# Remote-control tracked slope mower

**Who needs it, and why**
- Road and waterway authorities mow banks too steep for a ride-on machine. Crews now do it on foot with brush cutters.
- They buy by tender. Every declared value is checked at acceptance, and depots replace wear parts themselves with hand tools.

**What it must do**
- Cut a swath of at least 800 mm through grass, bramble and stems up to 25 mm.
- Set the cutting height by radio, from 35 mm or lower to 80 mm or higher.
- Climb and cross 30° banks through a full shift, and hold still there when stopped.
- Travel at 3.5 km/h or more on the level.

**Safety**
- Meet ISO 5395 for guarding of feet and thrown objects.
- Keep blade tips below 90 m/s.
- On a stop command or a lost signal, stop the drives and bring the blades to rest within 5 s.

**Limits and interfaces**
- Fit a trailer bed 1550 mm wide and 1750 mm long.
- Pass under guard rails and branches at 800 mm.
- Weigh no more than 400 kg ready to work.
- Run on petrol, which crews already carry.
- Use 24 V electrics, to suit the depots' chargers.
- Work outdoors in rain, dust and wet grass.

**Volume and cost**
- 300 machines a year.
- Ex-works cost of at most €11,000, so that the bid can stay under €20,000. There is little money for tooling.

## Design

## What a 30° bank asks

I size the drives at the full 400 kg. Climbing 30° with a tenth of the load as rolling drag takes 400 × 9.81 × (0.5 + 0.087) = 2300 N. The track's cords run 124 mm from the sprocket's axis, so each side needs 2300 × 0.124 / 2 = 143 N m.

The other cases are a stalled lift actuator, a knife at full speed, and a stop with the blades turning.

## Where the deck, engine and power go

| Choice | Option | At the brief's limits | Result |
|---|---|---|---|
| Deck | between the tracks | 1400 wide, 1540 long | taken |
| | ahead of the tracks | about 650 of deck + 1120 of track = 1770 long | over 1750 |
| Engine | on the deck | belts keep their levels | taken |
| | on the frame | 62 of lift over a 288 belt centre is 12° of misalignment | belts would run off |
| Blade power | belts from the engine | few, cheap parts | taken |
| | electric blade motors | 18 kW / 24 V = 750 A | too much cable and cost |
| | hydraulic | adds pump, three motors, cooler and oil | costs more |
| Rotors | three, one ahead | swaths overlap | taken |
| | two abreast | their circles must stay apart | leaves an uncut strip |

Batteries and controls go in a box behind the engine. On top of it, the 258 mm box would bring the height to 612 + 258 = 870 mm.

The price of this layout is that each track's outer edge runs 246 mm outside the swath, on uncut grass.

## Three rotors that never meet

Each rotor has a radius of 168 mm. The side spindles stand 572 mm apart and the third is 201 mm ahead of them, so the swath is 572 + 336 = 908 mm. Neighbouring spindles are 350 mm apart, which leaves 14 mm between circles and needs no timing. Going straight, the swaths overlap by 50 mm. The overlap lasts until the machine crabs by about 19° on a bank.

Pulleys of 125 and 100 mm turn 3600 rpm into 4500 rpm. The tips run at 471 rad/s × 0.168 m = 79 m/s. Two knives swing on each carrier, so they give way to a stone. Both edges are ground, so a blunt knife can be changed over.

A bought clutch-brake hangs on the crankshaft. With current it drives the three belts; without current it brakes them. I estimate 0.06 kg m² at the clutch, so a stop takes 0.06 × 377 / 10 N m = 2.3 s. Its 170 N m is three times the engine's 54 N m peak. The alternator's driving pulley is keyed to the crankshaft above the clutch, so the machine charges and drives with its knives at rest.

A 5 mm steel comb across the front ends 3 mm below the knives. Rubber flaps hang behind it and at the rear.

## Lifting a deck that carries the engine

About 160 kg hangs on four bell cranks. Links and equal arms keep the deck level, and a cross tube joins the two front cranks. The lowest setting is the hardest: the load's arm is 179 mm and the actuator's 149 mm. Each actuator needs 160 × 9.81 × 179 / 149 / 2 = 940 N of its 2500 N. A stroke of 60 mm moves the cut from 30 to about 92 mm in 7.5 s. The actuators' screws lock themselves.

## Tracks and their drives

| | Needed at 400 kg on 30° | Given |
|---|---|---|
| Sprocket torque | 143 N m | 150 rated, 215 peak |
| Holding torque | 122 N m | 8 N m brake × 35 = 280 N m |
| Supply | 2 × 143 × 7.5 rad/s = 2.1 kW; 95 A at 28 V with a fifth lost | 110 A alternator |

Each motor gives 1.2 kW at 2500 rpm through a 35:1 planetary reducer. The track's middle is only 32 mm outside the reducer's flange, so the reducer's own bearings carry the sprocket. Four wheels a side spread the weight over 864 mm between end axles: 3924 N / (2 × 180 × 864) = 0.013 MPa. The end axles slide in slots to tension the track.

## Pieces for 300 machines a year

Money for tooling is short, so nearly everything is sawn, laser-cut, folded or turned. The main exception is the track wheel: at eight per machine, 2400 a year pay for a mould.

| Pieces | Material | Process | What it asks of the shape |
|---|---|---|---|
| Side rails | S355 tube 40 × 40 × 3 | saw, drill | straight, square ends |
| Other rails, posts, outriggers | S235 tube | saw, drill | straight cuts |
| Deck, track beams, reducer mounts | S235 sheet and plate, 3 to 8 | laser, fold | open folds, corner reliefs |
| Cover, rear box | DC01, 1.2 | laser, fold, weld | lips for stiffness |
| Cross tube | S235, 26.9 × 3.2 | bend, mill ends | four bends in one plane |
| Track wheels | PA6-GF30 | injection moulding | ribs, 0.6° draft |
| Spindle housings | cast iron | sand casting, turning | cored bore |
| Spindle pulleys | cast iron bar | turning | one groove |
| Axles, spindles, engine pulleys | C45 | turning; bearing seats ground | round, with shoulders |
| Spacers | 11SMnPb30 | turning | plain sleeves |
| Knives, sprockets | wear steel 450 HB | laser; knives ground | flat |
| Clutch pan | DC01, 1.5 | spinning | round, with a corner radius |

**Bought:** the 803 cc V-twin, gearmotors, tracks, actuators, clutch-brake, alternator, belts, spring tensioners, batteries, controllers and radio receiver.

## Leads between a fixed box and a moving deck

Two 12 V batteries in series give 24 V. Engine leads are tied to the deck and have their slack behind the ties, where they bend as it rises. Motor and lift leads enter the box through two sealed glands. The stop button's circuit feeds the clutch, the drive contactor and the engine's run relay, so a cut lead to the button stops the machine too.

## Building it and changing a belt

1. Weld and coat the frame, deck and housings.
2. Fit wheels, gearmotors, sprockets and tracks.
3. On the bench, fit spindles, tensioners, engine and alternator to the deck. Slip the belts on from below, close the hatch and fit the rotors.
4. Hang the deck on the cranks; fit links and actuators.
5. Bolt on the rear box and connect the leads.

To change a belt, the depot takes off the hatch's ten M6 bolts, unplugs the clutch and turns the tensioner back with a square drive; belts lower on the engine's pulleys come off first. The belt, 9 mm deep, passes the 11 mm gap in front of the clutch.

## Check against the brief

- **Swath:** met, 908 mm.
- **Cutting height:** met, 30 to 92 mm.
- **25 mm stems:** to be tested.
- **30° banks:** holding is met at 400 kg, 122 of 280 N m. A straight climb isn't shown: the rated torque has only 5 % to spare, on a guessed drag. That drag must be measured before release; above 13 % of the load, the gearmotors must grow. Turns on the bank draw on the peak torque; they, grip, tipping and the engine's oil supply on a long traverse are to be tested.
- **Full shift:** open. At full power and some 0.3 kg/kWh, the petrol lasts 10 / (18 × 0.3) = 1.9 h; the buyer must be asked whether refuelling is allowed. The motors' and alternator's heat has yet to be worked out.
- **Wear parts by hand tools:** knives, belts, tracks and sprockets come off with spanners. Missed for the skids, which are welded to the deck and must be bolted instead.
- **Speed:** met; 3000 / 35 = 86 rpm gives 4.0 km/h on a light load.
- **Tip speed:** met, 79 m/s at the governed speed.
- **Stopping in 5 s, and on a lost signal:** 2.3 s by estimate; to be tested, also with a worn brake.
- **ISO 5395:** to be tested.
- **Trailer and height:** met; 1400 wide, 1540 long, and about 690 high over the actuators' leads with the deck up.
- **Mass:** about 340 kg dry, summed from the drawn volumes and the bought parts, plus 10 kg of petrol. A tenth more would still pass; to be weighed.
- **Petrol and 24 V:** met; the engine's 12 V starter draws on one of the two batteries, and an equaliser makes that good.
- **Rain, dust and wet grass:** bearings and sockets are sealed, and the box's lid has foam strips; to be tested.
- **Volume:** the processes suit 300 a year.
- **Cost:** not costed, so the €11,000 stays open until parts and labour are priced, before the bid. Belts, folded sheet and a single moulded part serve it.

Two spots need watching. The engine's plate is estimated to resonate at 76 Hz. The engine runs at 60 Hz, but the rotors turn at 4500 / 60 = 75 Hz, so the plate or its 30 mm ribs must be made stiffer. If an actuator stalls, the weld at the toe of the post's gusset may see some 280 MPa, which is why the side rails are S355. The gusset is only S235, so its own stress and the weld's fatigue need a sum too. Both spots are to be tested.

design.py (build123d, millimetres) builds the pieces and their assembly, and ends with product, the parts list, where each made piece names the folder of its shop programs. Its other words: bodies: what moves as one, the first standing still; joins: how the copies of a body hold; joints: a tree, each at 0 in the pose drawn; stops: copies that meet at the end of a range; loops: pins that close a linkage; couples: gears, screws, belts and cables; rolls: how it runs on the floor; cables: drawn only; order: each copy with the way it comes from, and how far; show: about six seconds of the product at work; along: threaded on before the wire is fixed; yearly: how many are made in a year; spec: the ratings, loads, sizes and flows of such a product; drives: what moves each axis. Part 1 of 5:

FILE: design.py
"""Remote-control tracked slope mower: a V-twin on a three-rotor deck that two actuators lift, and two electric track drives."""

import math
from functools import cache

from build123d import *


SIDES = (-1, 1)
CLEAR = {3: 3.4, 4: 4.5, 5: 5.5, 6: 6.6, 8: 9, 10: 11, 12: 13.5}  # clearance holes, ISO 273 medium
HEX = {4: (7, 2.8, 3.2, 5), 5: (8, 3.5, 4.7, 6.2), 6: (10, 4, 5.2, 7), 8: (13, 5.3, 6.8, 9.2), 10: (16, 6.4, 8.4, 11.4), 12: (18, 7.5, 10.8, 14.4), 16: (24, 10, 14.8, 19.6)}  # across flats, head, nut, lock nut
WASHER = {6: (6.4, 12, 1.6), 8: (8.4, 16, 1.6), 10: (10.5, 20, 2), 12: (13, 24, 2.5), 16: (17, 30, 3)}  # ISO 7089
LARGE_WASHER = (10.5, 30, 2.5)  # ISO 7093 M10
CLAMP_WASHER = {10: (10.5, 28, 4), 12: (13, 35, 5)}  # DIN 6340
BUTTON = {3: (5.7, 1.65), 4: (7.6, 2.2), 5: (9.5, 2.75), 6: (10.5, 3.3)}  # ISO 7380 heads
CLINCH = {5: (6.4, 8.7, 2), 6: (8.7, 11, 4)}  # shank, body, height
BEARING = {"6204": (20, 47, 14), "6205": (25, 52, 15)}
LEAD_IN, BEARING_GRIP, HUB_PLAY = 0.5, 0.01, 0.02

# Frame
RAIL, RAIL_WALL, SIDE_RAIL_WALL, TUBE_R = 40, 2.5, 3, 4
RAIL_SLEEVE, RAIL_HOLE = (14, 2.5), 14.2  # tubes welded through the rails, on which the box's bolts clamp
FRAME_X, FRAME_FRONT, FRAME_REAR, FRAME_TOP = 485, -773, 767, 290
RAIL_X, RAIL_Z, FRAME_BOTTOM = FRAME_X - RAIL / 2, FRAME_TOP - RAIL / 2, FRAME_TOP - RAIL
CORNER, CORNER_R, CORNER_T = 135, 55, 3
CROSS_RAIL_Y = 482
CAP_T, VENT = 3, 4
POST_W, POST_D, POST_Y, POST_TOP, POST_RAKE = 30, 40, 283, 655, 14
GUSSET_H, GUSSET_T, GUSSET_X = 290, 5, 457
GUSSET_TOE, GUSSET_TOE_SLOPE, GUSSET_TOE_R = (100, 4), 15, 80  # reach and height of a soft toe that runs out under the reducer, over the rear outrigger
OUTRIGGER_W, OUTRIGGER_WALL, OUTRIGGER_X = 60, 3, (450, 650)
OUTRIGGER_Y = (-260, 174)
STRUT_X = 564
FENDER_T, FENDER_X, FENDER_NOSE_X, FENDER_Y = 5, (474, 590), 552, (-285, 246)

# Tracks and running gear
TRACK_X, TRACK_W, TRACK_LINKS = 610, 180, 44
TRACK_T, TREAD_H, CORD = 18, 15, 5  # carcass, bars, and the steel cords' place above the running face
TREAD = [(14, 3), (31, -8), (52, 7), (71, -5), (90, 2)]  # middle line of a zigzag bar: across, along
TREAD_W, WINDOW = 15, (24, 30)
GUIDE_X, GUIDE_W, GUIDE_H, GUIDE_L = 28, 16, 20, 24  # guide lugs inside the track
WHEEL_R, WHEEL_TREAD, WHEEL_W, WHEEL_SHOULDER_R = 95, 52, 70, 72  # the tread runs on the rubber on both sides of the windows
WHEEL_Z = WHEEL_R + TRACK_T + TREAD_H
WHEEL_WALL, WHEEL_RIM, WHEEL_RIBS, WHEEL_RIB_T, WHEEL_GRIP, SEAT_STOCK, DRAFT = 3.5, 4, 12, 2.4, 0.1, 0.3, 0.6
WHEEL_WEB, WHEEL_ROOT_R, WHEEL_CORNER_R, STOP_RIB_H, STOP_RIB_R = 2.5, 1.25, 1.7, 3, 0.8  # the pockets' floor and its radii, and the ribs on which the bearings stop
WHEELBASE, BEAM_Y = 864, -61
ROLLER_SPAN = 210  # two road rollers between the outriggers
WHEEL_Y = [BEAM_Y + span / 2 for span in (-WHEELBASE, -ROLLER_SPAN, ROLLER_SPAN, WHEELBASE)]
BEAM_W, BEAM_T, BEAM_R, BEAM_TOP, BEAM_END_R, BEAM_OPEN = 90, 4, 5, 210, 40, 105
BEAM_INSIDE = BEAM_W - 2 * BEAM_T
BEAM_WINDOW, BEAM_WINDOW_PITCH, BEAM_WINDOW_Z = (150, 70), 215, 16  # between the axles
TENSION_TRAVEL = 40
AXLE_SHOULDER_D, AXLE_THREAD = 26, 25
BLOCK, BLOCK_T = 30, 20
LUG_H, LUG_W, LUG_T, LUG_OFF = 25, 30, 12, 60
JAM_GAP = LUG_OFF - LUG_T / 2 - BLOCK / 2

# Track drives
DRIVE_Y, DRIVE_Z = 174, 443
SPROCKET_R, SPROCKET_TEETH, SPROCKET_T, TOOTH_H, TOOTH_ROOT, TOOTH_TIP = 119, 13, 12, 15, 24, 10
SPROCKET_HOLES = (8, 48, 162)  # count, diameter, circle
HUB_D, HUB_L, HUB_FLANGE_D, HUB_PCD = 56, 40, 108, 86
HUB_WASHER = (50, 8)
MOUNT_X, MOUNT_T, MOUNT_R, MOUNT_W, MOUNT_TOP_R, MOUNT_LEG, MOUNT_LEG_H = 578, 8, 10, 128, 70, 90, 78
MOUNT_SLOT = 42  # the gearmotor's shaft lifts out through it
REDUCER_D, REDUCER_L, ADAPTER, ADAPTER_L = 124, 138, 120, 42
REDUCER_PILOT, REDUCER_PCD, REDUCER_SHAFT, REDUCER_SHOULDER, RATIO = 80, 100, 32, 14, 35  # planetary reducer, frame size 120
MOTOR, MOTOR_L, MOTOR_CAP, MOTOR_SHAFT = 106, 146, 24, 19
MOTOR_PCD, ADAPTER_PCD, ADAPTER_FLANGE, ADAPTER_PLUG = 130, 140, 24, (16, 3)
OUTLET = ADAPTER_L + REDUCER_L + MOTOR_L - 32  # lead outlet, from the reducer's flange
DRIVE_KEY = (10, 8, 36, 5, 3.3)  # DIN 6885: width, height, length, depth in the shaft and in the hub

# Deck lift
PIVOT_Y = (-604, -234)
CRANK_X, CRANK_T, CRANK_ARM, CRANK_LEAN, ARM_RISE = 437, 10, 180, 10, 7
CRANK_HUB_R, CRANK_TOP_R, CRANK_END_R, CRANK_BACK, CRANK_KNEE, CRANK_NOTCH = 32, 24, 22, 18, 120, 25
LINK_T, LINK_W = 8, 44
BUSH_D, BUSH_L, PIVOT_SLEEVE_D, PIVOT_SLEEVE_L, SLEEVE_D, LINK_SLEEVE, PLAY = 30, 43, 24, 45, 16, 9, 0.15
PIVOT_HOLE, BOSS_D, BOSS_L, BOSS_SPIGOT = 16.5, 27, 22, (20, 4)  # a nut for the pivot bolt at each end of the cross tube
CROSS_TUBE_D, CROSS_TUBE_WALL, CROSS_TUBE_OFF, CROSS_TUBE_MIDDLE = 26.9, 3.2, 72, 425
CROSS_TUBE_R, CROSS_TUBE_BEND = 43, 56  # the tightest crank that the bender gives
ACTUATOR_X, ACTUATOR_PIN, STROKE = 425, (244, 626), 60
ACTUATOR_TUBE, ACTUATOR_ROD, ACTUATOR_EYE, ACTUATOR_MOTOR, ACTUATOR_OFF = 34, 23.6, 12, 40, 40
CLEVIS_W, CLEVIS_T, CLEVIS_H, CLEVIS_BACK, CLEVIS_NOSE, CLEVIS_NOSE_R = 50, 5, 58, 60, 24, 16
CLEVIS_BACK_T, CLEVIS_BACK_R = 6, 9  # the back carries half of the actuator's push to the post
PIN_HOLE, PIN_SPACER = 10.3, 7.5  # the actuator's eye has 1.4 of play between its spacers
HOOD_PIN, HOOD_BASE, HOOD_BASE_T, HOOD_L, HOOD_H = (67, -22), (56, 56), 5, 53, 46
HANGER, HANGER_TOP, FOOT, FOOT_T, FOOT_HOLES, FOOT_X = 35, 21, (68, 104), 6, (42, 78), 410
HANGER_X = CRANK_X - CRANK_T / 2 - 1 - HANGER / 2
FOOT_RIB, FOOT_RIB_T, FOOT_SLOT = (28, 40), 4, 15

# Deck
DECK_X, DECK_FRONT, DECK_REAR, DECK_TOP, DECK_T, DECK_BOTTOM, DECK_LIP = 465, -640, 480, 135, 3, 30, 32
SKID_T, SKID_TIP, SKID_BOTTOM, SKID_TOP = 5, (-660, 52), 12, 72
SKID_WAIST, SKID_NOSE = 33, 100  # between its ends the skid is lower
FLAP_Y, FLAP_W, FLAP_T, FLAP_BOTTOM, FLAP_BAR, FLAP_STRIP, FLAP_BOLTS = (-603, 452), 916, 4, 22, (40, 3), (20, 3), (-420, -210, 0, 210, 420)
TOE_GUARD_T, TINE, TINE_PITCH, TINES, TINE_BELOW = 5, (20, 10), 42, 21, 3  # root and tip; the tines end that far below the knives, ISO 5395
DECK_RIB, DECK_RIB_END, DECK_RIB_X, SEAT_RIB_OFF = (40, 3), (60, 14), 200, 48  # a grid of ribs under the spindles
HATCH_X, HATCH_Y, HATCH_LAP, HATCH_T = 170, (-250, 210), 24, 1.5  # an opening under the belts
PAN_R, PAN_DEPTH, PAN_CORNER, PAN_DRAIN, PAN_BLEND, PAN_BOLTS_X = 90, 37, 6, 10, 20, 100  # inside; the clutch hangs in it, through a bay of that opening
CLUTCH_STOP, CLUTCH_STOP_T, CLUTCH_STOP_TURN = (15, 30), 5, 90  # a fin in the pan, loose in the slot of the clutch's field
HOUSING_TOP, HOUSING_T, HOUSING_WALL_T, HOUSING_R = 245, 4, 2.5, 5
HOUSING = [(345, 12), (370, -85), (370, -312), (67, -450)]  # the right half of the faceted wall, from the rear
ENGINE_RIB, ENGINE_RIB_X = (30, 6), 116  # beside the engine's feet
HOUSING_WEB, HOUSING_WEB_Y, WEB_WINDOW = (76, 3), 0, (220, 26)  # it carries the ribs' rear ends; the alternator's belt runs through it
HOUSING_LAP, TAB, TAB_Y = 30, (34, 64), (-280, -150)
REAR_HOUSING_X, REAR_HOUSING_Y, REAR_HOUSING_T, REAR_FLANGE = 345, (15, 380), 2.5, 32
REAR_HOUSING_TOP = HOUSING_TOP + REAR_HOUSING_T
FLANGE_BOLTS_X, LAP_BOLTS_X = (-240, 0, 240), (-150, 0, 150)  # in the rear housing's flange and lap
SMALL_CAP = (54, 44)  # head, hole

# Blade drive
ENGINE = (0, -203)
SPINDLES = [(-286, -170), (286, -170), (0, -371)]
ALTERNATOR, ALTERNATOR_EARS, ALTERNATOR_TURN, ALTERNATOR_HOLE = (80, 148), 86, 167, 82
ENGINE_PCD, CRANKSHAFT_D, ENGINE_KEY = 254, 25.4, (6.35, 6.35, 50, 3.6, 3.0)  # SAE J609 base and 1 inch shaft
BELT_PITCH_W, BELT_H, BELT_PITCH_H, GROOVE_H, GROOVE_PITCH = 11, 9, 2.8, 14, 16  # section SPA, ISO 4183
ENGINE_PULLEY, SPINDLE_PULLEY, ALTERNATOR_PULLEY, PULLEY_W = 125, 100, 71, 18  # pitch diameters
PULLEY_HUB_D, PULLEY_HUB_L, PULLEY_COLLAR, PULLEY_HOLES = 46, 20.4, 6.8, (6, 24, 66)
PULLEY_GAP, LIP_BREAK, PULLEY_RECESS, PULLEY_WEB = 1, 0.2, (92, 5), 10  # the engine pulley runs that far under the charging pulley; its bolts' heads lie in the recess
CLUTCH_R, CLUTCH_DRUM_D, CLUTCH_PILOT, CLUTCH_BOLTS, CLUTCH_THREAD = 70, 88, (60, 6), (6, 76), 13  # PTO clutch-brake; count and circle of its M6 holes
CLUTCH_HUB_D, CLUTCH_DROP, CLUTCH_ARMATURE, CLUTCH_POLES, CLUTCH_AIR_GAP = 35, 45, (5.5, 12), (4, 24), 0.4  # depths from the engine pulley's foot
FIELD_R, FIELD_T, FIELD_EAR, FIELD_SLOT, BRAKE_PLATE, BRAKE_STUD = 79, 4, (85, 24), (72, 8), (54, 3), 8
CLUTCH_SOCKET, CLUTCH_SOCKET_TURN, CRANKSHAFT_BOLT_L = (28, 20, 16), 125, 76.2
BELT_GROOVES = (1, 2, 0, 3)  # on the crankshaft, from below: the engine pulley's for each spindle, then the charging pulley's for the alternator
IDLER_PULLEY, IDLER_HUB, IDLER_RING = 80, (22, 20), (15, 12)
IDLERS = [(150, 80), (150, 80), (78, 101), (287, 112)]  # inside each belt's slack run: along from the crankshaft, and aside
TENSIONER_D, TENSIONER_H, TENSIONER_FOOT, TENSIONER_ARM, TENSIONER_PEG, TENSIONER_THREAD = 60, 32, 7, 90, (8, 20), 22
TENSIONER_TURNS, TENSIONER_SWING = (29, 204, 133, 280), (-16, 22)  # the spring turns each arm clockwise, which takes up 2 % of its belt or more; a spanner turns it back
SPINDLE_D, SPINDLE_FLANGE, SPINDLE_FLANGE_T, SPINDLE_PCD, SPINDLE_L, SPINDLE_SKIRT = 62, 120, 14, 100, 102, 15
BEARING_SLIDE, BEARING_FLOAT = 0.02, 0.3  # the lower outer ring slides in and finds its own place, clear of its shoulder
SHAFT_D, SHAFT_COLLAR, SHAFT_SPIGOT, SHAFT_FLATS, SHAFT_THREADS, SPINDLE_KEY = 24, 32, 25, 20, (26, 25), (8, 7, 20, 4, 3.3)
CUT_HEIGHT, ROTOR_R, KNIFE_T, KNIFE_W, KNIFE_PIVOT, KNIFE_EDGE, KNIFE_BEVEL = 30, 168, 6, 50, 80, 58, 28
CARRIER_T, CARRIER_HUB_R, CARRIER_END_R, KNIFE_BUSH, KNIFE_BOLT_HOLE = 8, 42, 26, (20, 34, 3), 12.3
SPINDLE_TOP = DECK_TOP + SPINDLE_FLANGE_T
CARRIER_Z = CUT_HEIGHT + KNIFE_T + 0.5
LOW_BEARING_Z = SPINDLE_TOP - SPINDLE_L + SPINDLE_SKIRT
BELT_Z = SPINDLE_TOP + PULLEY_COLLAR + PULLEY_HUB_L / 2
BELT_LEVELS = [BELT_Z + groove * GROOVE_PITCH for groove in BELT_GROOVES]
STACK_TOP = SPINDLE_TOP + PULLEY_COLLAR + 2 * GROOVE_PITCH + PULLEY_HUB_L

# Engine, from the crankshaft's axis on its base
CYLINDER_ANGLE, CRANKCASE_R, CRANKCASE_TOP, SHROUD_TOP, CLEANER_TOP = 45, 120, 232, 337, 354
FAN_RING, KNOB, DIPSTICK = (104, 123), (79, -272), (163, 66)
DIPSTICK_Z = 288
CANISTER, CANISTER_D, CANISTER_Z, RUN_RELAY = (-172, 99), 50, (95, 175), (-214, 99)
MUFFLER, MUFFLER_D, MUFFLER_L, PIPE_X = (-362, 82), 110, 296, 126
GUARD, GUARD_R, GUARD_L, GUARD_T, GUARD_ARC = (-367, 80), 78, 320, 1.2, (36, 212)
GUARD_SLOT, GUARD_SLOT_PITCH, GUARD_SLOTS, GUARD_ROWS = (5, 36), 10, 29, (63, 111, 150, 189)
GUARD_SCREWS = [(-128, 87), (128, 87), (-110, 170), (110, 170)]  # along the guard, and degrees round it
GUARD_TAB, GUARD_TAB_Z, GUARD_TAB_END, GUARD_BOLT = 78, 110, -252, (25, -270)

# Centre cover and tank
SHEET, COVER_X, COVER_Y, COVER_TOP, COVER_LIP, COVER_FLANGE = 1.2, 232, (-61, 284), 607, 28, 24
COVER_VENTS, COVER_VENT, COVER_VENT_Z, COVER_VENT_PITCH = (-133, 104), (80, 6), 404, 12
FIREWALL_Z, BAFFLE_Z, BULKHEAD_T, BAFFLE_HOLE, WEEP_HOLE = 445, 370, 1, 140, 6  # petrol above the firewall; below it cool air, and under the baffle warm air
SIDE_VENTS, INLET_ROWS, OUTLET_ROWS = (0, 90, 180), range(-2, 4), range(-12, -3)
REAR_WINDOW, FRONT_WINDOW, COVER_WINDOW = (153, 563), (-161, 566), (58, 22)
COVER_SCREWS, COVER_SCREW_Z, COVER_BOLTS_Y, COVER_RETURN = ((-205, 205), (-205, 0, 205)), 589, (62, 240), 20
FILLER, FILLER_CAP, FILLER_RIM = (-167, 213), (116, 100), (7, 4)  # the rim's height, and the room for a fingertip under it
TANK, TANK_FLANGE, TANK_Z, TANK_RAIL, TANK_RAIL_T, TANK_BOLTS = (436, 272, 124), 330, 526, (320, 30), 2, (140, 153)
TANK_TOP = TANK_Z - 6 + TANK[2] / 2
TAP, COLLAR_R, COLLAR_DRAIN_X, DRAIN_PORT_Z = (-200, 258, 478), 56, -185, 546
COVER_PORT, COVER_PORT_X, COVER_PORT_Z = 25, 104, 315
TIE_HOLE, TIE_OFF, TIE_Y, HOSE_TIE_Z, DRAIN_TIE_Y, LOOM_X, LEADS_X = 6.4, 14, 240, 340, 340, -312, -268
CLUTCH_LEAD_X, CLUTCH_PORT_Y, CLUTCH_TIE_Y, CLUTCH_TIE_Z = -170, 75, 190, 182  # the clutch's lead rises behind the housing's web into the cover
HOSE_X = -COVER_X - TIE_OFF
COVER_MIDDLE = sum(COVER_Y) / 2
TANK_OUTLET = Vector(TAP) - Vector(0, COVER_MIDDLE, TANK_Z)

# Rear box
BOX_X, BOX_Y, BOX_TOP, BOX_SLOPE, BOX_LIP, LID_LIP, LID_SKIRT = 424, (455, 750), 548, 52, 46, 14, 55
BOX_FLOOR, LID_OPEN = FRAME_TOP + SHEET, 113  # open, the lid is held with its lip on the front wall
BOX_DRAINS = (380, (508, 720), 5)
LID_HOLES, LID_SEAL, SEAL_GAP, VENT_BAFFLE = (412, 684, 6), (6, 3), 2, (120, 14, 40)
STAY_X, STAY_Y, STAY_BRACKET, STAY_BRACKET_T = -409, (705, 540), (80, 20, 50), 2.5  # a gas spring from the floor to the lid
STAY_TUBE, STAY_ROD, STAY_EYE = (15, 180), 6, (16, 3, 8.2)
BOX_FOOT, BOX_FOOT_T, BOX_FOOT_Y, BOX_BOLTS, LID_PIVOT = (58, 60, 40), 3, 668, (-300, 300), (470, 511)
PANEL_X = {"isolator": -135, "meter": -194, "button": -254, "socket": -312, "stop": -368}
PANEL_HOLE, METER, METER_BEZEL, LATCH, LATCH_L, LATCH_SCREWS = 22.3, (46, 27), (48, 29), (388, 322), 18, 52
GLAND_X, GLAND_Z, GLAND_D, PLUG_X, BOX_VENT = (-318, 300), 412, 40, -371, (255, 486)
GLAND_RING, GLAND_SEATS = 10.5, {"lift": 0, "U": 45, "V": 90, "W": 135, "sensors": 180, "plus": 240, "minus": 300}  # degrees round the seal, from the side toward the middle
BATTERY, BATTERY_X, BATTERY_Y, BATTERY_BAR = (77, 181, 170), (266, 343), 610, (204, 30, 4)  # 12 V 20 Ah
BATTERY_LIP, BATTERY_PLAY, BATTERY_ROD, BATTERY_POLES = 20, 1, 200, (24, -72)
CONTROLLER, CONTROLLER_AT, CONTROLLER_ROW, CONTROLLER_STUDS = (95, 160, 48), [(25, 635), (135, 635)], 56, 17
FITTINGS = {"Terminal block": (-70, 635, 120), "Breaker": (-135, 670, 70), "Contactor": (-135, 565, 64), "Starter fuse": (204, 676, 70), "Starter relay": (-205, 555, 56), "Receiver": (-380, 556, 60), "Main fuse": (204, 555, 70), "Charge fuse": (-192, 680, 70), "Equaliser": (404, 555, 70)}  # x, y, screw centres
FITTING_BODIES = {"Terminal block": (44, 32, 5), "Breaker": (46, 44, 1), "Contactor": (48, 62, 2), "Starter fuse": (32, 30, 1), "Starter relay": (44, 52, 2), "Receiver": (30, 14, 1), "Main fuse": (32, 30, 1), "Charge fuse": (32, 30, 1), "Equaliser": (30, 70, 2)}  # width, height, rows of terminals
BOARD, BOARD_AT, BOARD_HOLES, STANDOFF = (170, 120, 1.6), (-305, 668), (80, 110), 10
BOARD_PLUGS = {  # from the board's middle
    "right lift": (-62, -52), "left lift": (-26, -52), "starter": (14, -52), "contactor": (30, -52), "stop": (44, -52), "supply": (62, -52), "clutch": (56, -42),
    "engine": (-62, 53), "receiver": (-36, 53), "button": (-16, 53), "right track": (18, 53), "left track": (40, 53), "meter": (62, 53),
}


def polar(length, angle):
    return Vector(length * math.cos(math.radians(angle)), length * math.sin(math.radians(angle)))


def bearing_to(a, b):
    return math.degrees(math.atan2(b[1] - a[1], b[0] - a[0]))


POST_H, POST_SLANT = POST_TOP - CAP_T - FRAME_TOP, math.radians(POST_RAKE)
POST_L, POST_CUT, POST_FOOT = POST_H / math.cos(POST_SLANT), POST_D / math.cos(POST_SLANT), POST_Y + POST_H * math.tan(POST_SLANT)
CRANK_TOP, CRANK_END = polar(CRANK_ARM, 90 + CRANK_LEAN), polar(CRANK_ARM, ARM_RISE)
HOOD = CRANK_TOP + polar(CRANK_TOP_R, CRANK_BACK)  # where the crank's straight back begins
ROD_PIN = Vector(PIVOT_Y[1], RAIL_Z) + CRANK_TOP + polar(HOOD_PIN[0], CRANK_BACK) + polar(HOOD_PIN[1], CRANK_BACK + 90)
ACTUATOR_L = (ROD_PIN - Vector(ACTUATOR_PIN)).length
ACTUATOR_SLOPE = bearing_to((ROD_PIN.X, ROD_PIN.Y), ACTUATOR_PIN)
HANGER_Y, HANGER_Z = [y + CRANK_END.X for y in PIVOT_Y], RAIL_Z + CRANK_END.Y
TRACK_WHEELS = [(WHEEL_Y[0] - DRIVE_Y, WHEEL_Z - DRIVE_Z, WHEEL_R), (WHEEL_Y[-1] - DRIVE_Y, WHEEL_Z - DRIVE_Z, WHEEL_R), (0, 0, SPROCKET_R)]
DRIVEN = [*SPINDLES, ALTERNATOR]
PULLS = [bearing_to(ENGINE, at) for at in DRIVEN]
IDLER_AXES = [Vector(ENGINE) + polar(along, pull) + polar(aside, pull + 90) for (along, aside), pull in zip(IDLERS, PULLS)]
TENSIONER_AXES = [at - polar(TENSIONER_ARM, turn) for at, turn in zip(IDLER_AXES, TENSIONER_TURNS)]
TENSIONER_PEGS = [at - polar(TENSIONER_PEG[1], turn) for at, turn in zip(TENSIONER_AXES, TENSIONER_TURNS)]
IDLER_Z = BELT_Z - DECK_TOP - IDLER_HUB[1] / 2
ROTOR_TURNS = (90, 90, 0)
ALTERNATOR_BOLTS = [Vector(ALTERNATOR) + polar(s * ALTERNATOR_EARS, ALTERNATOR_TURN) for s in SIDES]
MOUNT_FOOT = FRAME_TOP + FENDER_T
HUB_X = MOUNT_X + REDUCER_SHOULDER
HUB_FLANGE_Z = TRACK_X + SPROCKET_T / 2 - HUB_X
LID_Y = (BOX_Y[0] - SHEET - 0.5, BOX_Y[1] + SHEET + 0.5)
BOX_MIDDLE = sum(BOX_Y) / 2
STAY_FOOT, STAY_HEAD = Vector(STAY_Y[0], BOX_FLOOR + STAY_BRACKET[2]), Vector(STAY_Y[1], BOX_TOP - SHEET - STAY_BRACKET[2])
LOW = (Align.CENTER, Align.CENTER, Align.MIN)
HIGH = (Align.CENTER, Align.CENTER, Align.MAX)


# Shapes that several pieces share


def normals(wheels):
    """The outward direction of each straight run of a band round wheels (x, y, r), listed anticlockwise."""
    pairs = zip(wheels, wheels[1:] + wheels[:1])
    return [bearing_to(a, b) - math.degrees(math.acos((a[2] - b[2]) / math.dist(a[:2], b[:2]))) for a, b in pairs]


def band(wheels, grow=0):
    """The line of a taut band round the wheels."""
    out = normals(wheels)
    on = lambda k, angle: Vector(wheels[k][:2]) + polar(wheels[k][2] + grow, angle)
    with BuildLine() as line:
        for k in range(len(wheels)):
            ThreePointArc(on(k, out[k - 1]), on(k, out[k - 1] + (out[k] - out[k - 1]) % 360 / 2), on(k, out[k]))
            Line(on(k, out[k]), on((k + 1) % len(wheels), out[k]))
    return line.wire()


def hull(wheels, grow=0):
    return Face(band(wheels, grow))


def track_links():
    """Pitch of the track, and for each link a point on its cords and its outward direction, from the top of the sprocket on."""
    out, runs = normals(TRACK_WHEELS), []
    for k in (2, 0, 1):
        a, b = TRACK_WHEELS[k], TRACK_WHEELS[(k + 1) % 3]
        start, end = Vector(a[:2]) + polar(a[2] + CORD, out[k]), Vector(b[:2]) + polar(b[2] + CORD, out[k])
        runs.append(((end - start).length, start, 0, out[k]))
        runs.append((math.radians((out[(k + 1) % 3] - out[k]) % 360) * (b[2] + CORD), Vector(b[:2]), b[2] + CORD, out[k]))
    pitch = sum(run[0] for run in runs) / TRACK_LINKS

    def link(number):
        left = number * pitch
        for length, start, radius, angle in runs:
            if left <= length:
                turn = angle + (math.degrees(left / radius) if radius else 0)
                return Location(start + (polar(radius, turn) if radius else polar(left, angle + 90)), (0, 0, turn))
            left -= length

    return pitch, link


def bent(points, t, r=None):
    """The section of a folded sheet of thickness t. The points are the corners of its outer face; the metal lies to their left."""
    r = r or t
    line = [Vector(p) for p in points]
    ways = [(b - a).normalized() for a, b in zip(line, line[1:])]
    left = [Vector(-w.Y, w.X) for w in ways]
    inner = [p + (a + b) * (t / (1 + a.dot(b))) for p, a, b in zip(line, left[:1] + left, left + left[-1:])]
    with BuildSketch() as section:
        Polygon(*line, *inner[::-1], align=None)
        for k in range(1, len(line) - 1):
            hollow, back = (inner[k], line[k]) if ways[k - 1].cross(ways[k]).Z > 0 else (line[k], inner[k])
            fillet(section.vertices().sort_by_distance(hollow)[0], r)
            fillet(section.vertices().sort_by_distance(back)[0], r + t)
    return section.sketch


def box_tube(w, h, length, wall=RAIL_WALL):
    """A length of rectangular tube, standing on z = 0."""
    with BuildPart() as tube:
        with BuildSketch():
            RectangleRounded(w, h, TUBE_R)
            RectangleRounded(w - 2 * wall, h - 2 * wall, TUBE_R - wall, mode=Mode.SUBTRACT)
        extrude(amount=length)
    return tube.part


def tube_cap(w, h):
    with BuildPart() as cap:
        with BuildSketch():
            RectangleRounded(w, h, TUBE_R)
        extrude(amount=CAP_T)
    return cap.part


def rib(base, height, t):
    """A three-cornered plate with its square corner at the origin."""
    with BuildPart() as plate:
        with BuildSketch():
            Polygon((0, 0), (0, height), (-6, height), (-base, 6), (-base, 0), align=None)
        extrude(amount=t / 2, both=True)
    return plate.part


def sleeve(outside, bore, length):
    with BuildPart() as part:
        Cylinder(outside / 2, length, align=LOW)
        Cylinder(bore / 2, length, align=LOW, mode=Mode.SUBTRACT)
        chamfer(part.edges().filter_by(GeomType.CIRCLE), 0.3)
    return part.part


def turned(*points):
    """A body of revolution about z from its (radius, z) outline."""
    with BuildPart() as part:
        with BuildSketch(Plane.XZ):
            Polygon(*points, align=None)
        revolve(axis=Axis.Z)
    return part.part


def rims(part, *where):
    """The circular edges about z at the given (diameter, z)."""
    circles = part.edges().filter_by(GeomType.CIRCLE)
    return [e for e in circles for d, z in where if abs(2 * e.radius - d) < 1e-3 and (e.arc_center - Vector(0, 0, z)).length < 1e-3]


def keyway(bore, key, length):
    """What a broach takes out of a hub that stands on z = 0."""
    return Solid.make_box(bore / 2 + key[4], key[0], length, Plane((0, -key[0] / 2, 0)))


def key_seat(d, key, z, length=None):
    """The pocket for a parallel key in a shaft along z."""
    with BuildPart() as seat:
        with BuildSketch(Plane.YZ.offset(d / 2 - key[3])):
            with Locations((0, z)):
                SlotOverall(length or key[2], key[0], rotation=90)
        extrude(amount=key[1])
    return seat.part


def groove_angle(pitch_d):
    return 34 if pitch_d <= 118 else 38


def groove_width(pitch_d, above):
    """Of a V-groove, that far above its pitch line."""
    return BELT_PITCH_W + 2 * above * math.tan(math.radians(groove_angle(pitch_d) / 2))


def groove(pitch_d, z):
    """The ring that one V-groove takes out of a pulley."""
    levels = (BELT_PITCH_H, BELT_PITCH_H - GROOVE_H)
    return turned(*[(pitch_d / 2 + above, z + side * groove_width(pitch_d, above) / 2) for side in SIDES for above in levels[::side]])


# Frame


@cache
def make_side_rail():
    start = FRAME_FRONT + CORNER
    with BuildPart() as rail:
        add(box_tube(RAIL, RAIL, FRAME_REAR - RAIL - start, SIDE_RAIL_WALL))
        with BuildSketch(Plane.YZ):
            with Locations(*[(0, y - start) for y in PIVOT_Y]):
                Circle(BUSH_D / 2)
        extrude(amount=RAIL, both=True, mode=Mode.SUBTRACT)
        with BuildSketch(Plane.XZ):
            with Locations((0, BOX_FOOT_Y - start)):
                Circle(RAIL_HOLE / 2)
        extrude(amount=RAIL, both=True, mode=Mode.SUBTRACT)
    return rail.part


def drilled_rail(length, holes, d):
    with BuildPart() as rail:
        add(box_tube(RAIL, RAIL, length))
        with BuildSketch(Plane.XZ):
            with Locations(*[(0, length / 2 + x) for x in holes]):
                Circle(d / 2)
        extrude(amount=RAIL, both=len(holes) > 1, mode=Mode.SUBTRACT)
    return rail.part


def make_front_rail():
    return box_tube(RAIL, RAIL, 2 * (FRAME_X - CORNER))


def make_rear_rail():
    return drilled_rail(2 * (FRAME_X - CAP_T), [0], VENT)  # a vent in its underside


def make_cross_rail():
    return drilled_rail(2 * (FRAME_X - RAIL), BOX_BOLTS, RAIL_HOLE)


@cache
def make_rail_sleeve():
    d, wall = RAIL_SLEEVE
    with BuildPart() as tube:
        Cylinder(d / 2, RAIL, align=LOW)
        Hole(d / 2 - wall)
    return tube.part


@cache
def make_rail_cap():
    return tube_cap(RAIL, RAIL)


@cache
def make_corner_plate():
    with BuildPart() as plate:
        with BuildSketch() as outline:
            Polygon((0, 0), (CORNER, 0), (CORNER, RAIL), (RAIL, RAIL), (RAIL, CORNER), (0, CORNER), align=None)
            fillet(outline.vertices().sort_by_distance((RAIL, RAIL, 0))[0], CORNER_R)
            fillet(outline.vertices().sort_by_distance((0, 0, 0))[0], 2 * CORNER_T)
        extrude(amount=CORNER_T)
    return plate.part


@cache
def make_corner_outer_wall():
    with BuildPart() as wall:
        extrude(bent([(0, CORNER), (0, 0), (CORNER, 0)], CORNER_T), RAIL - 2 * CORNER_T)
    return wall.part


@cache
def make_corner_inner_wall():
    with BuildPart() as wall:
        extrude(bent([(CORNER, RAIL), (RAIL, RAIL), (RAIL, CORNER)], CORNER_T, CORNER_R), RAIL - 2 * CORNER_T)
    return wall.part


@cache
def make_pivot_bush():
    return sleeve(BUSH_D, PIVOT_SLEEVE_D, BUSH_L)


@cache
def make_post():
    """It lies along z; both ends are cut to its rake."""
    with BuildPart() as post:
        with Locations((0, 0, -POST_D)):
            add(box_tube(POST_W, POST_D, POST_L + 2 * POST_D))
        upright = (0, math.sin(POST_SLANT), math.cos(POST_SLANT))
        split(bisect_by=Plane((0, 0, 0), z_dir=upright), keep=Keep.TOP)
        split(bisect_by=Plane((0, 0, POST_L), z_dir=upright), keep=Keep.BOTTOM)
        with BuildSketch(Plane.XZ):
            with Locations((0, 25)):
                Circle(VENT / 2)
        extrude(amount=-POST_D, mode=Mode.SUBTRACT)
    return post.part


@cache
def make_post_cap():
    return tube_cap(POST_W, round(POST_CUT))


@cache
def make_post_gusset():
    """Its foot meets the post at the origin."""
    lean, (reach, tip) = GUSSET_H * math.tan(POST_SLANT), GUSSET_TOE
    front = -lean - 8
    root = Vector(front, tip + reach * math.tan(math.radians(GUSSET_TOE_SLOPE)))
    with BuildPart() as gusset:
        with BuildSketch() as outline:
            Polygon((0, 0), (-lean, GUSSET_H), (front, GUSSET_H), root, (front - reach, tip), (front - reach, 0), align=None)
            fillet(outline.vertices().sort_by_distance(root)[0], GUSSET_TOE_R)
        extrude(amount=GUSSET_T / 2, both=True)
    return gusset.part


@cache
def cheek(back):
    """One side of the post's clevis, from the pin at the origin to that far behind it."""
    with BuildSketch() as outline:
        add(hull([(0, 0, CLEVIS_NOSE_R), *[(CLEVIS_NOSE - 5, s * (CLEVIS_H / 2 - 5), 5) for s in SIDES]]))
        with Locations((CLEVIS_NOSE - 5, 0)):
            Rectangle(back - CLEVIS_NOSE + 5, CLEVIS_H, align=(Align.MIN, Align.CENTER))
        Circle(PIN_HOLE / 2, mode=Mode.SUBTRACT)
    return outline.sketch


@cache
def make_post_clevis():
    """The inner cheek and the back; the pin's middle is the origin."""
    inside, t = CLEVIS_W / 2 - CLEVIS_T, CLEVIS_BACK_T
    flat = CLEVIS_BACK - 2 * t - CLEVIS_BACK_R
    with BuildPart() as clevis:  # the U is too deep to fold, so its outer cheek is welded on
        extrude(bent([(inside, CLEVIS_BACK), (-inside - t, CLEVIS_BACK), (-inside - t, flat)], t, CLEVIS_BACK_R), CLEVIS_H / 2, both=True)
        with BuildSketch(Plane.YZ.offset(-inside - t)):
            add(cheek(flat))
        extrude(amount=t)
    return clevis.part


@cache
def make_clevis_cheek():
    with BuildPart() as plate:
        extrude(cheek(CLEVIS_BACK), CLEVIS_T, dir=(0, 0, 1))
    return plate.part


@cache
def make_outrigger():
    return box_tube(OUTRIGGER_W, FRAME_BOTTOM - BEAM_TOP, OUTRIGGER_X[1] - OUTRIGGER_X[0], OUTRIGGER_WALL)


@cache
def make_strut():
    return box_tube(RAIL, OUTRIGGER_W, RAIL, OUTRIGGER_WALL)


@cache
def make_fender():
    """The origin lies on its inner edge, under the drive's axis."""
    front, rear = (y - DRIVE_Y for y in FENDER_Y)
    wide, nose = FENDER_X[1] - FENDER_X[0], FENDER_NOSE_X - FENDER_X[0]
    with BuildPart() as fender:
        with BuildSketch() as outline:
            Polygon((0, front), (nose, front), (wide, -rear), (wide, rear), (0, rear), align=None)
            fillet(outline.vertices(), 3)
        extrude(amount=FENDER_T / 2, both=True)
    return fender.part


@cache
def make_reducer_mount():
    """The reducer's flange lies on z = 0, its axis is z, and y is up."""
    half, foot, flat = MOUNT_W / 2, MOUNT_FOOT - DRIVE_Z, MOUNT_W / 2 - MOUNT_R - MOUNT_T
    with BuildPart() as mount:
        with BuildSketch(Plane.XZ.offset(-foot)):
            add(bent([(half, -MOUNT_LEG), (half, MOUNT_T), (-half, MOUNT_T), (-half, -MOUNT_LEG)], MOUNT_T, MOUNT_R))
        extrude(amount=-MOUNT_LEG_H)
        with BuildSketch():
            Circle(MOUNT_TOP_R)
            Rectangle(2 * flat - 4, -foot, align=(Align.CENTER, Align.MAX))
        extrude(amount=MOUNT_T)
        with BuildSketch():
            Circle(REDUCER_PILOT / 2 + 0.15)
            Rectangle(MOUNT_SLOT, MOUNT_TOP_R, align=(Align.CENTER, Align.MIN))
            with PolarLocations(REDUCER_PCD / 2, 4, 45):
                Circle(CLEAR[10] / 2)
        extrude(amount=MOUNT_T, mode=Mode.SUBTRACT)
    return mount.part


@cache
def make_beam_half():
    """Two of them, welded along the top, make the channel in which the wheels stand. The origin lies midway between the end axles."""
    half, top, reach = BEAM_W / 2, BEAM_TOP - WHEEL_Z, WHEEL_Y[-1] - BEAM_Y
    web, shoulder = reach - BEAM_OPEN, top - BEAM_R - 3 * BEAM_T
    with BuildPart() as beam:
        with BuildSketch(Plane.XZ):
            add(bent([(half, shoulder), (half, top), (0, top)], BEAM_T, BEAM_R))
        extrude(amount=web, both=True)
        with BuildSketch(Plane.YZ.offset(half - BEAM_T)):
            SlotCenterToCenter(2 * reach + TENSION_TRAVEL, 2 * BEAM_END_R)
            Polygon((-reach + BEAM_END_R, BEAM_END_R), (reach - BEAM_END_R, BEAM_END_R), (web, shoulder), (-web, shoulder), align=None)
            with Locations((-reach, 0), (reach, 0)):
                SlotCenterToCenter(TENSION_TRAVEL, CLEAR[12], mode=Mode.SUBTRACT)
            with Locations(*[(y - BEAM_Y, 0) for y in WHEEL_Y[1:3]]):
                Circle(CLEAR[12] / 2, mode=Mode.SUBTRACT)
            with Locations((0, BEAM_WINDOW_Z)):
                with GridLocations(BEAM_WINDOW_PITCH, 1, 3, 1):
                    SlotOverall(*BEAM_WINDOW, mode=Mode.SUBTRACT)
        extrude(amount=BEAM_T)
        with BuildSketch(Plane.XY.offset(top)):
            with Locations(*[(0, y - BEAM_Y) for y in WHEEL_Y[1:3]]):
                RectangleRounded(WHEEL_TREAD + 10, 120, 5)  # the road rollers stand through the web
        extrude(amount=-BEAM_T, mode=Mode.SUBTRACT)
    return beam.part


@cache
def make_jack_lug():
    with BuildPart() as lug:
        Box(LUG_H, LUG_W, LUG_T)
        Hole(10 / 2)  # M10
    return lug.part


# Running gear


@cache
def make_track():
    """The sprocket's axis is z."""
    pitch, link = track_links()
    base, top = TRACK_T - CORD - 3, TRACK_T - CORD + TREAD_H
    bars = []
    for side in SIDES:
        with BuildPart() as bar:
            for height, width in ((base, TREAD_W + 9), (top, TREAD_W - 2)):
                with BuildSketch(Plane.YZ.offset(height)):
                    Polygon(*[(side * (along + way * width / 2), side * across) for way in SIDES for across, along in TREAD[::way]], align=None)
            loft(ruled=True)
        bars.append(bar.part)
    with BuildPart() as guides:
        with BuildSketch(Plane.XY.offset(GUIDE_X), Plane.XY.offset(-GUIDE_X - GUIDE_W)):
            Polygon((0, -GUIDE_L / 2), (0, GUIDE_L / 2), (-CORD - GUIDE_H, GUIDE_L / 4), (-CORD - GUIDE_H, -GUIDE_L / 4), align=None)
        extrude(amount=GUIDE_W)
    with BuildPart() as track:
        with BuildSketch():
            add(hull(TRACK_WHEELS, TRACK_T))
            add(hull(TRACK_WHEELS), mode=Mode.SUBTRACT)
        extrude(amount=TRACK_W / 2, both=True)
        with Locations(*[link(k) for k in range(TRACK_LINKS)]):
            Box(2 * TRACK_T + 4, WINDOW[1], WINDOW[0], mode=Mode.SUBTRACT)
        add([link(k + 0.5 + side * 0.14) * bar for k in range(TRACK_LINKS) for side, bar in zip(SIDES, bars)] + [link(k + 0.5) * guides.part for k in range(TRACK_LINKS)])
        with Locations((0, -DRIVE_Z, 0)):
            Box(2000, 10, 2 * TRACK_W, align=(Align.CENTER, Align.MAX, Align.CENTER), mode=Mode.SUBTRACT)  # the floor flattens the bars
    return track.part


@cache
def make_track_wheel():
    """A ribbed moulding, parted at z = 0. The bearings sit in bored seats and stop on the hub's inner ribs."""
    _, seat, wide = BEARING["6204"]
    bore, half, rim, wall = (seat - WHEEL_GRIP) / 2, WHEEL_W / 2, WHEEL_TREAD / 2, WHEEL_WALL
    lean = lambda height: height * math.tan(math.radians(DRAFT))
    with BuildPart() as side:
        hub = [(bore + LEAD_IN, half), (bore, half - LEAD_IN), (bore, half - wide), (0, half - wide), (0, 0)]
        add(turned((WHEEL_R, 0), (WHEEL_R - lean(rim), rim), (WHEEL_SHOULDER_R, rim), (WHEEL_SHOULDER_R - lean(half - rim), half), *hub), rotation=(180, 0, 180 / WHEEL_RIBS))
        for inner, outer, top, ribs, turn in ((bore + wall - 0.4, WHEEL_SHOULDER_R - wall + 0.7, half, WHEEL_RIBS, 0), (WHEEL_SHOULDER_R + 0.3, WHEEL_R - WHEEL_RIM, rim, 2 * WHEEL_RIBS, 90 / WHEEL_RIBS)):
            with BuildSketch(Plane.XY.offset(-top)) as pockets:
                Circle(outer)
                Circle(inner, mode=Mode.SUBTRACT)
                with PolarLocations(0, ribs, turn):
                    Rectangle(WHEEL_R, WHEEL_RIB_T - 0.4, align=(Align.MIN, Align.CENTER), mode=Mode.SUBTRACT)
                fillet(pockets.vertices(), WHEEL_CORNER_R)
            extrude(amount=top - WHEEL_WEB / 2, taper=DRAFT, mode=Mode.SUBTRACT)
        fillet(side.edges().group_by(Axis.Z)[-2], WHEEL_ROOT_R)
        with BuildSketch(Plane.XY.offset(wide - half)) as core:
            Circle(bore - SEAT_STOCK - lean(wide))
            with PolarLocations(bore, WHEEL_RIBS, 180 / WHEEL_RIBS):
                Rectangle(2 * STOP_RIB_H, WHEEL_RIB_T - 0.4, mode=Mode.SUBTRACT)
            fillet(core.vertices().filter_by(lambda corner: math.hypot(corner.X, corner.Y) > bore - STOP_RIB_H / 2), STOP_RIB_R)
        extrude(amount=half - wide, taper=DRAFT, mode=Mode.SUBTRACT)
        mirror(about=Plane.XY)
    return side.part


@cache
def make_wheel_axle():
    bore, _, wide = BEARING["6204"]
    seat, half = bore + BEARING_GRIP, BEAM_INSIDE / 2
    with BuildPart() as axle:
        Cylinder(seat / 2, BEAM_INSIDE)
        Cylinder(AXLE_SHOULDER_D / 2, WHEEL_W - 2 * wide)
        chamfer(rims(axle, (seat, half), (seat, -half)), LEAD_IN)
        for side in SIDES:
            add(tapped_hole(12, AXLE_THREAD, side * half, -side), mode=Mode.SUBTRACT)
    return axle.part


def tapped_hole(d, depth, z, way):
    """A blind tapped hole on the axis from the face at z, with its deeper core hole and the drill's point."""
    core = {10: 8.5, 12: 10.2}[d] / 2
    outline = [(0, 0), (d / 2 + LEAD_IN, 0), (d / 2, LEAD_IN), (d / 2, depth), (core, depth), (core, depth + 6), (0, depth + 6 + core * math.tan(math.radians(20)))]
    return turned(*[(r, z + way * along) for r, along in outline])


@cache
def make_wheel_spacer():
    return sleeve(AXLE_SHOULDER_D, BEARING["6204"][0] + 0.2, (BEAM_INSIDE - WHEEL_W) / 2)


@cache
def make_axle_block():
    with BuildPart() as block:
        Box(BLOCK, BLOCK, BLOCK_T, align=LOW)
        Hole(CLEAR[12] / 2)
    return block.part


@cache
def make_sprocket():
    root = SPROCKET_R - 3
    with BuildPart() as sprocket:
        with BuildSketch() as outline:
            Circle(SPROCKET_R)
            with PolarLocations(0, SPROCKET_TEETH):
                Polygon((root, -TOOTH_ROOT / 2 - 1), (SPROCKET_R + TOOTH_H, -TOOTH_TIP / 2), (SPROCKET_R + TOOTH_H, TOOTH_TIP / 2), (root, TOOTH_ROOT / 2 + 1), align=None)
            fillet(outline.vertices(), 2)
            Circle(HUB_D / 2 + 0.15, mode=Mode.SUBTRACT)
            with PolarLocations(HUB_PCD / 2, 4, 45):
                Circle(CLEAR[10] / 2, mode=Mode.SUBTRACT)
            with PolarLocations(SPROCKET_HOLES[2] / 2, SPROCKET_HOLES[0]):
                Circle(SPROCKET_HOLES[1] / 2, mode=Mode.SUBTRACT)
        extrude(amount=SPROCKET_T / 2, both=True)
    return sprocket.part


@cache
def make_sprocket_hub():
    bore = REDUCER_SHAFT + HUB_PLAY
    with BuildPart() as hub:
        Cylinder(HUB_D / 2, HUB_L, align=LOW)
        with Locations((0, 0, HUB_FLANGE_Z)):
            Cylinder(HUB_FLANGE_D / 2, HUB_L - HUB_FLANGE_Z, align=LOW)
        Hole(bore / 2)
        chamfer(rims(hub, (HUB_D, 0), (bore, 0), (bore, HUB_L), (HUB_FLANGE_D, HUB_L), (HUB_FLANGE_D, HUB_FLANGE_Z)), 1)
        add(keyway(bore, DRIVE_KEY, HUB_L), mode=Mode.SUBTRACT)
        with PolarLocations(HUB_PCD / 2, 4, 45):
            Hole(10 / 2)  # M10
    return hub.part


@cache
def make_hub_washer():
    with BuildPart() as washer:
        Cylinder(HUB_WASHER[0] / 2, HUB_WASHER[1], align=LOW)
        Hole(CLEAR[12] / 2)
    return washer.part


# Track gearmotor: the reducer's flange lies on z = 0, the motor towards -z, its leads towards +x


def clipped_square(size, corner):
    with BuildSketch() as outline:
        Rectangle(size, size)
        chamfer(outline.vertices(), corner)
    return outline.sketch


ADAPTER_PLUGS = [Location((0, s * ADAPTER / 2, ADAPTER_FLANGE / 2 - REDUCER_L - ADAPTER_L), (-s * 90, 0, 0)) for s in SIDES]

@cache
def make_adapter_plug():
    """It shuts the way to the coupling's clamp screw."""
    with BuildPart() as plug:
        Cylinder(ADAPTER_PLUG[0] / 2, ADAPTER_PLUG[1], align=HIGH)
    return plug.part


@cache
def socket_head():
    """The head of one of the gearmotor's own M8 screws."""
    with BuildPart() as head:
        Cylinder(13 / 2, 8, align=LOW)
        chamfer(head.edges().group_by(Axis.Z)[-1], 0.8)
        with BuildSketch(Plane.XY.offset(8)):
            RegularPolygon(6 / 2, 6, major_radius=False)
        extrude(amount=-4.5, mode=Mode.SUBTRACT)
    return head.part


@cache
def make_reducer_case():
    end, radius = -REDUCER_L - ADAPTER_L, REDUCER_D / 2
    with BuildPart() as case:
        add(turned((0, 4), (REDUCER_PILOT / 2, 4), (REDUCER_PILOT / 2, 0), (radius + 2, 0), (radius + 2, -46), (radius - 1, -46), (radius - 1, -48), (radius, -48), (radius, -56), (radius - 1, -56), (radius - 1, -58), (radius, -58), (radius, 14 - REDUCER_L), (radius - 4, 14 - REDUCER_L), (radius - 4, -REDUCER_L), (0, -REDUCER_L)))
        with BuildSketch(Plane.XY.offset(end + ADAPTER_FLANGE)):
            add(clipped_square(ADAPTER - 6, 26))
        extrude(amount=ADAPTER_L - ADAPTER_FLANGE)
        with BuildSketch(Plane.XY.offset(end)):
            add(clipped_square(ADAPTER, 9))
        extrude(amount=ADAPTER_FLANGE)
        add(turned((0, 4), (20.1, 4), (20.1, -46), (50, -46), (50, -118), (15.1, -118), (15.1, -140), (30, -140), (30, end), (0, end)), mode=Mode.SUBTRACT)  # bearings, ring gear and coupling room
        with PolarLocations(REDUCER_PCD / 2, 4, 45):
            Cylinder(10 / 2, 24, align=HIGH, mode=Mode.SUBTRACT)  # M10
        with Locations(*ADAPTER_PLUGS):
            add(make_adapter_plug(), mode=Mode.SUBTRACT)
        with Locations((0, 0, end + ADAPTER_FLANGE)):
            with PolarLocations(ADAPTER_PCD / 2, 4, 45):
                add(socket_head())
    return case.part


@cache
def make_reducer_output():
    end = REDUCER_SHOULDER + HUB_L - 1
    with BuildPart() as shaft:
        add(turned((0, end), (REDUCER_SHAFT / 2 - 1, end), (REDUCER_SHAFT / 2, end - 1), (REDUCER_SHAFT / 2, REDUCER_SHOULDER), (20, REDUCER_SHOULDER), (20, -46.2), (48, -46.2), (48, -82), (0, -82)))  # shaft and planet carrier
        add(key_seat(REDUCER_SHAFT, DRIVE_KEY, REDUCER_SHOULDER + HUB_L / 2 - 1), mode=Mode.SUBTRACT)
        with Locations((0, 0, end)):
            Cylinder(12 / 2, 28, align=HIGH, mode=Mode.SUBTRACT)  # M12
    return shaft.part


@cache
def make_motor_rotor():
    """Sun gear, coupling, shaft, magnets and brake disc turn as one."""
    face = -REDUCER_L - ADAPTER_L
    shaft = MOTOR_SHAFT / 2
    return turned((0, -82.2), (12, -82.2), (12, -100), (15, -100), (15, -142), (24, -142), (24, face + 6), (shaft, face + 6), (shaft, face - 20), (27, face - 20), (27, face - 92), (shaft, face - 92), (shaft, face - 111), (34, face - 111), (34, face - 115), (shaft, face - 115), (shaft, face - 138), (0, face - 138))


@cache
def make_motor_case():
    face = -REDUCER_L - ADAPTER_L
    with BuildPart() as case:
        with BuildSketch(Plane.XY.offset(face - MOTOR_L)):
            add(clipped_square(MOTOR, 12))
        extrude(amount=MOTOR_L)
        with BuildSketch(Plane.XY.offset(face)):
            add(clipped_square(MOTOR + 4, 8))
        extrude(amount=-12)
        with BuildSketch(Plane.XY.offset(face - 12)):
            with GridLocations(MOTOR - 8, MOTOR - 8, 2, 2):
                Circle(14)  # flutes for the flange screws
            with PolarLocations(MOTOR / 2, 4):
                with GridLocations(1, 11, 1, 5):
                    Rectangle(3, 3)  # cooling ribs
        extrude(amount=12 + MOTOR_CAP - MOTOR_L, mode=Mode.SUBTRACT)
        with Locations((MOTOR / 2 + 4, 0, -OUTLET)):
            Box(12, 26, 26)  # lead outlet
        with Locations(Pos(0, 0, face - 12) * Rot(180, 0, 0)):
            with PolarLocations(MOTOR_PCD / 2, 4, 45):
                add(socket_head())
        with Locations((MOTOR / 2 + 2, 0, face - 6)):
            Cylinder(4, 3, rotation=(0, 90, 0))  # earth screw
        bore = MOTOR_SHAFT / 2 + 0.1
        add(turned((0, face), (bore, face), (bore, face - 14), (46, face - 14), (46, face - 98), (bore, face - 98), (bore, face - 110.8), (44, face - 110.8), (44, face - 142), (0, face - 142)), mode=Mode.SUBTRACT)
    return case.part


@cache
def make_motor_stator():
    face = -REDUCER_L - ADAPTER_L
    return turned((31, face - 15), (42, face - 15), (42, face - 24), (46, face - 24), (46, face - 88), (42, face - 88), (42, face - 97), (31, face - 97), (31, face - 88), (27.6, face - 88), (27.6, face - 24), (31, face - 24))


@cache
def make_motor_brake():
    face = -REDUCER_L - ADAPTER_L
    return turned((12, face - 115.2), (36, face - 115.2), (36, face - 110.8), (43.5, face - 110.8), (43.5, face - 140), (12, face - 140))


# Deck lift


@cache
def make_crank():
    knee = CRANK_TOP + polar(CRANK_KNEE, CRANK_BACK - 90)
    hub, knee = (0, 0, CRANK_HUB_R), (knee.X, knee.Y, CRANK_TOP_R)
    with BuildPart() as crank:
        with BuildSketch() as outline:
            add(hull([hub, (knee[0] + 12, knee[1] - 37, CRANK_TOP_R), (CRANK_TOP.X, CRANK_TOP.Y, CRANK_TOP_R)]))
            add(hull([hub, (CRANK_END.X, CRANK_END.Y, CRANK_END_R), (10, 40, CRANK_TOP_R)]))
            fillet(outline.vertices().sort_by_distance((knee[0] + CRANK_TOP_R, knee[1], 0))[0], CRANK_NOTCH)
            Circle(PIVOT_HOLE / 2, mode=Mode.SUBTRACT)
            with Locations(CRANK_TOP, CRANK_END):
                Circle(10 / 2, mode=Mode.SUBTRACT)  # M10
        extrude(amount=CRANK_T / 2, both=True)
    return crank.part


def cross_tube_line():
    """Corners of the cross tube's middle line."""
    end = CRANK_X - CRANK_T / 2 - BOSS_L
    inner = CROSS_TUBE_MIDDLE / 2 + CROSS_TUBE_R * math.tan(math.radians(CROSS_TUBE_BEND / 2))
    outer = inner + CROSS_TUBE_OFF / math.tan(math.radians(CROSS_TUBE_BEND))
    return [(-end, 0), (-outer, 0), (-inner, -CROSS_TUBE_OFF), (inner, -CROSS_TUBE_OFF), (outer, 0), (end, 0)]


def make_cross_tube():
    with BuildPart() as tube:
        with BuildLine():
            FilletPolyline(*cross_tube_line(), radius=CROSS_TUBE_R)
        with BuildSketch(Plane.YZ.offset(cross_tube_line()[0][0])):
            Circle(CROSS_TUBE_D / 2)
            Circle(CROSS_TUBE_D / 2 - CROSS_TUBE_WALL, mode=Mode.SUBTRACT)
        sweep()
    return tube.part


@cache
def make_pivot_boss():
    """Its face lies on the crank, at z = 0; its spigot centres the cross tube."""
    spigot, length = BOSS_SPIGOT
    with BuildPart() as boss:
        Cylinder(BOSS_D / 2, BOSS_L, align=LOW)
        Cylinder(spigot / 2, BOSS_L + length, align=LOW)
        Hole(16 / 2)  # M16
        chamfer(rims(boss, (BOSS_D, 0), (spigot, BOSS_L + length)), LEAD_IN)
    return boss.part


@cache
def make_link():
    span = PIVOT_Y[1] - PIVOT_Y[0]
    with BuildPart() as link:
        with BuildSketch():
            SlotCenterToCenter(span, LINK_W)
            with GridLocations(span, 1, 2, 1):
                Circle(SLEEVE_D / 2, mode=Mode.SUBTRACT)
        extrude(amount=LINK_T / 2, both=True)
    return link.part


@cache
def make_hood_base():
    with BuildPart() as base:
        with BuildSketch():
            RectangleRounded(*HOOD_BASE, 3)
        extrude(amount=HOOD_BASE_T)
    return base.part


@cache
def make_hood():
    """The fork for the actuator's rod. It stands on z = 0, with its roof towards +y and its pin on y = 0."""
    half, roof = CLEVIS_W / 2, CLEVIS_T - HOOD_PIN[1]
    with BuildPart() as hood:
        extrude(bent([(half, roof - HOOD_H), (half, roof), (-half, roof), (-half, roof - HOOD_H)], CLEVIS_T), HOOD_L)
        with BuildSketch(Plane.YZ):
            with Locations((0, HOOD_PIN[0] - CRANK_TOP_R - HOOD_BASE_T)):
                Circle(PIN_HOLE / 2)
        extrude(amount=half, both=True, mode=Mode.SUBTRACT)
    return hood.part


@cache
def make_pivot_sleeve():
    return sleeve(PIVOT_SLEEVE_D - PLAY, 16.3, PIVOT_SLEEVE_L)


@cache
def make_hanger_sleeve():
    return sleeve(SLEEVE_D - PLAY, PIN_HOLE, HANGER + 2)


@cache
def make_link_sleeve():
    return sleeve(SLEEVE_D - PLAY, PIN_HOLE, LINK_SLEEVE)


@cache
def make_pin_spacer():
    return sleeve(SLEEVE_D, PIN_HOLE, PIN_SPACER)


@cache
def make_hanger():
    pin = HANGER_Z - DECK_TOP - FOOT_T
    with BuildPart() as hanger:
        add(box_tube(HANGER, HANGER, round(pin + HANGER_TOP)))
        with BuildSketch(Plane.YZ):
            with Locations((0, pin)):
                Circle(SLEEVE_D / 2)
        extrude(amount=HANGER, both=True, mode=Mode.SUBTRACT)
    return hanger.part


@cache
def make_hanger_cap():
    return tube_cap(HANGER, HANGER)


@cache
def make_hanger_foot():
    with BuildPart() as foot:
        with BuildSketch():
            RectangleRounded(*FOOT, 6)
            with GridLocations(*FOOT_HOLES, 2, 2):
                Circle(CLEAR[10] / 2, mode=Mode.SUBTRACT)
        extrude(amount=FOOT_T)
    return foot.part
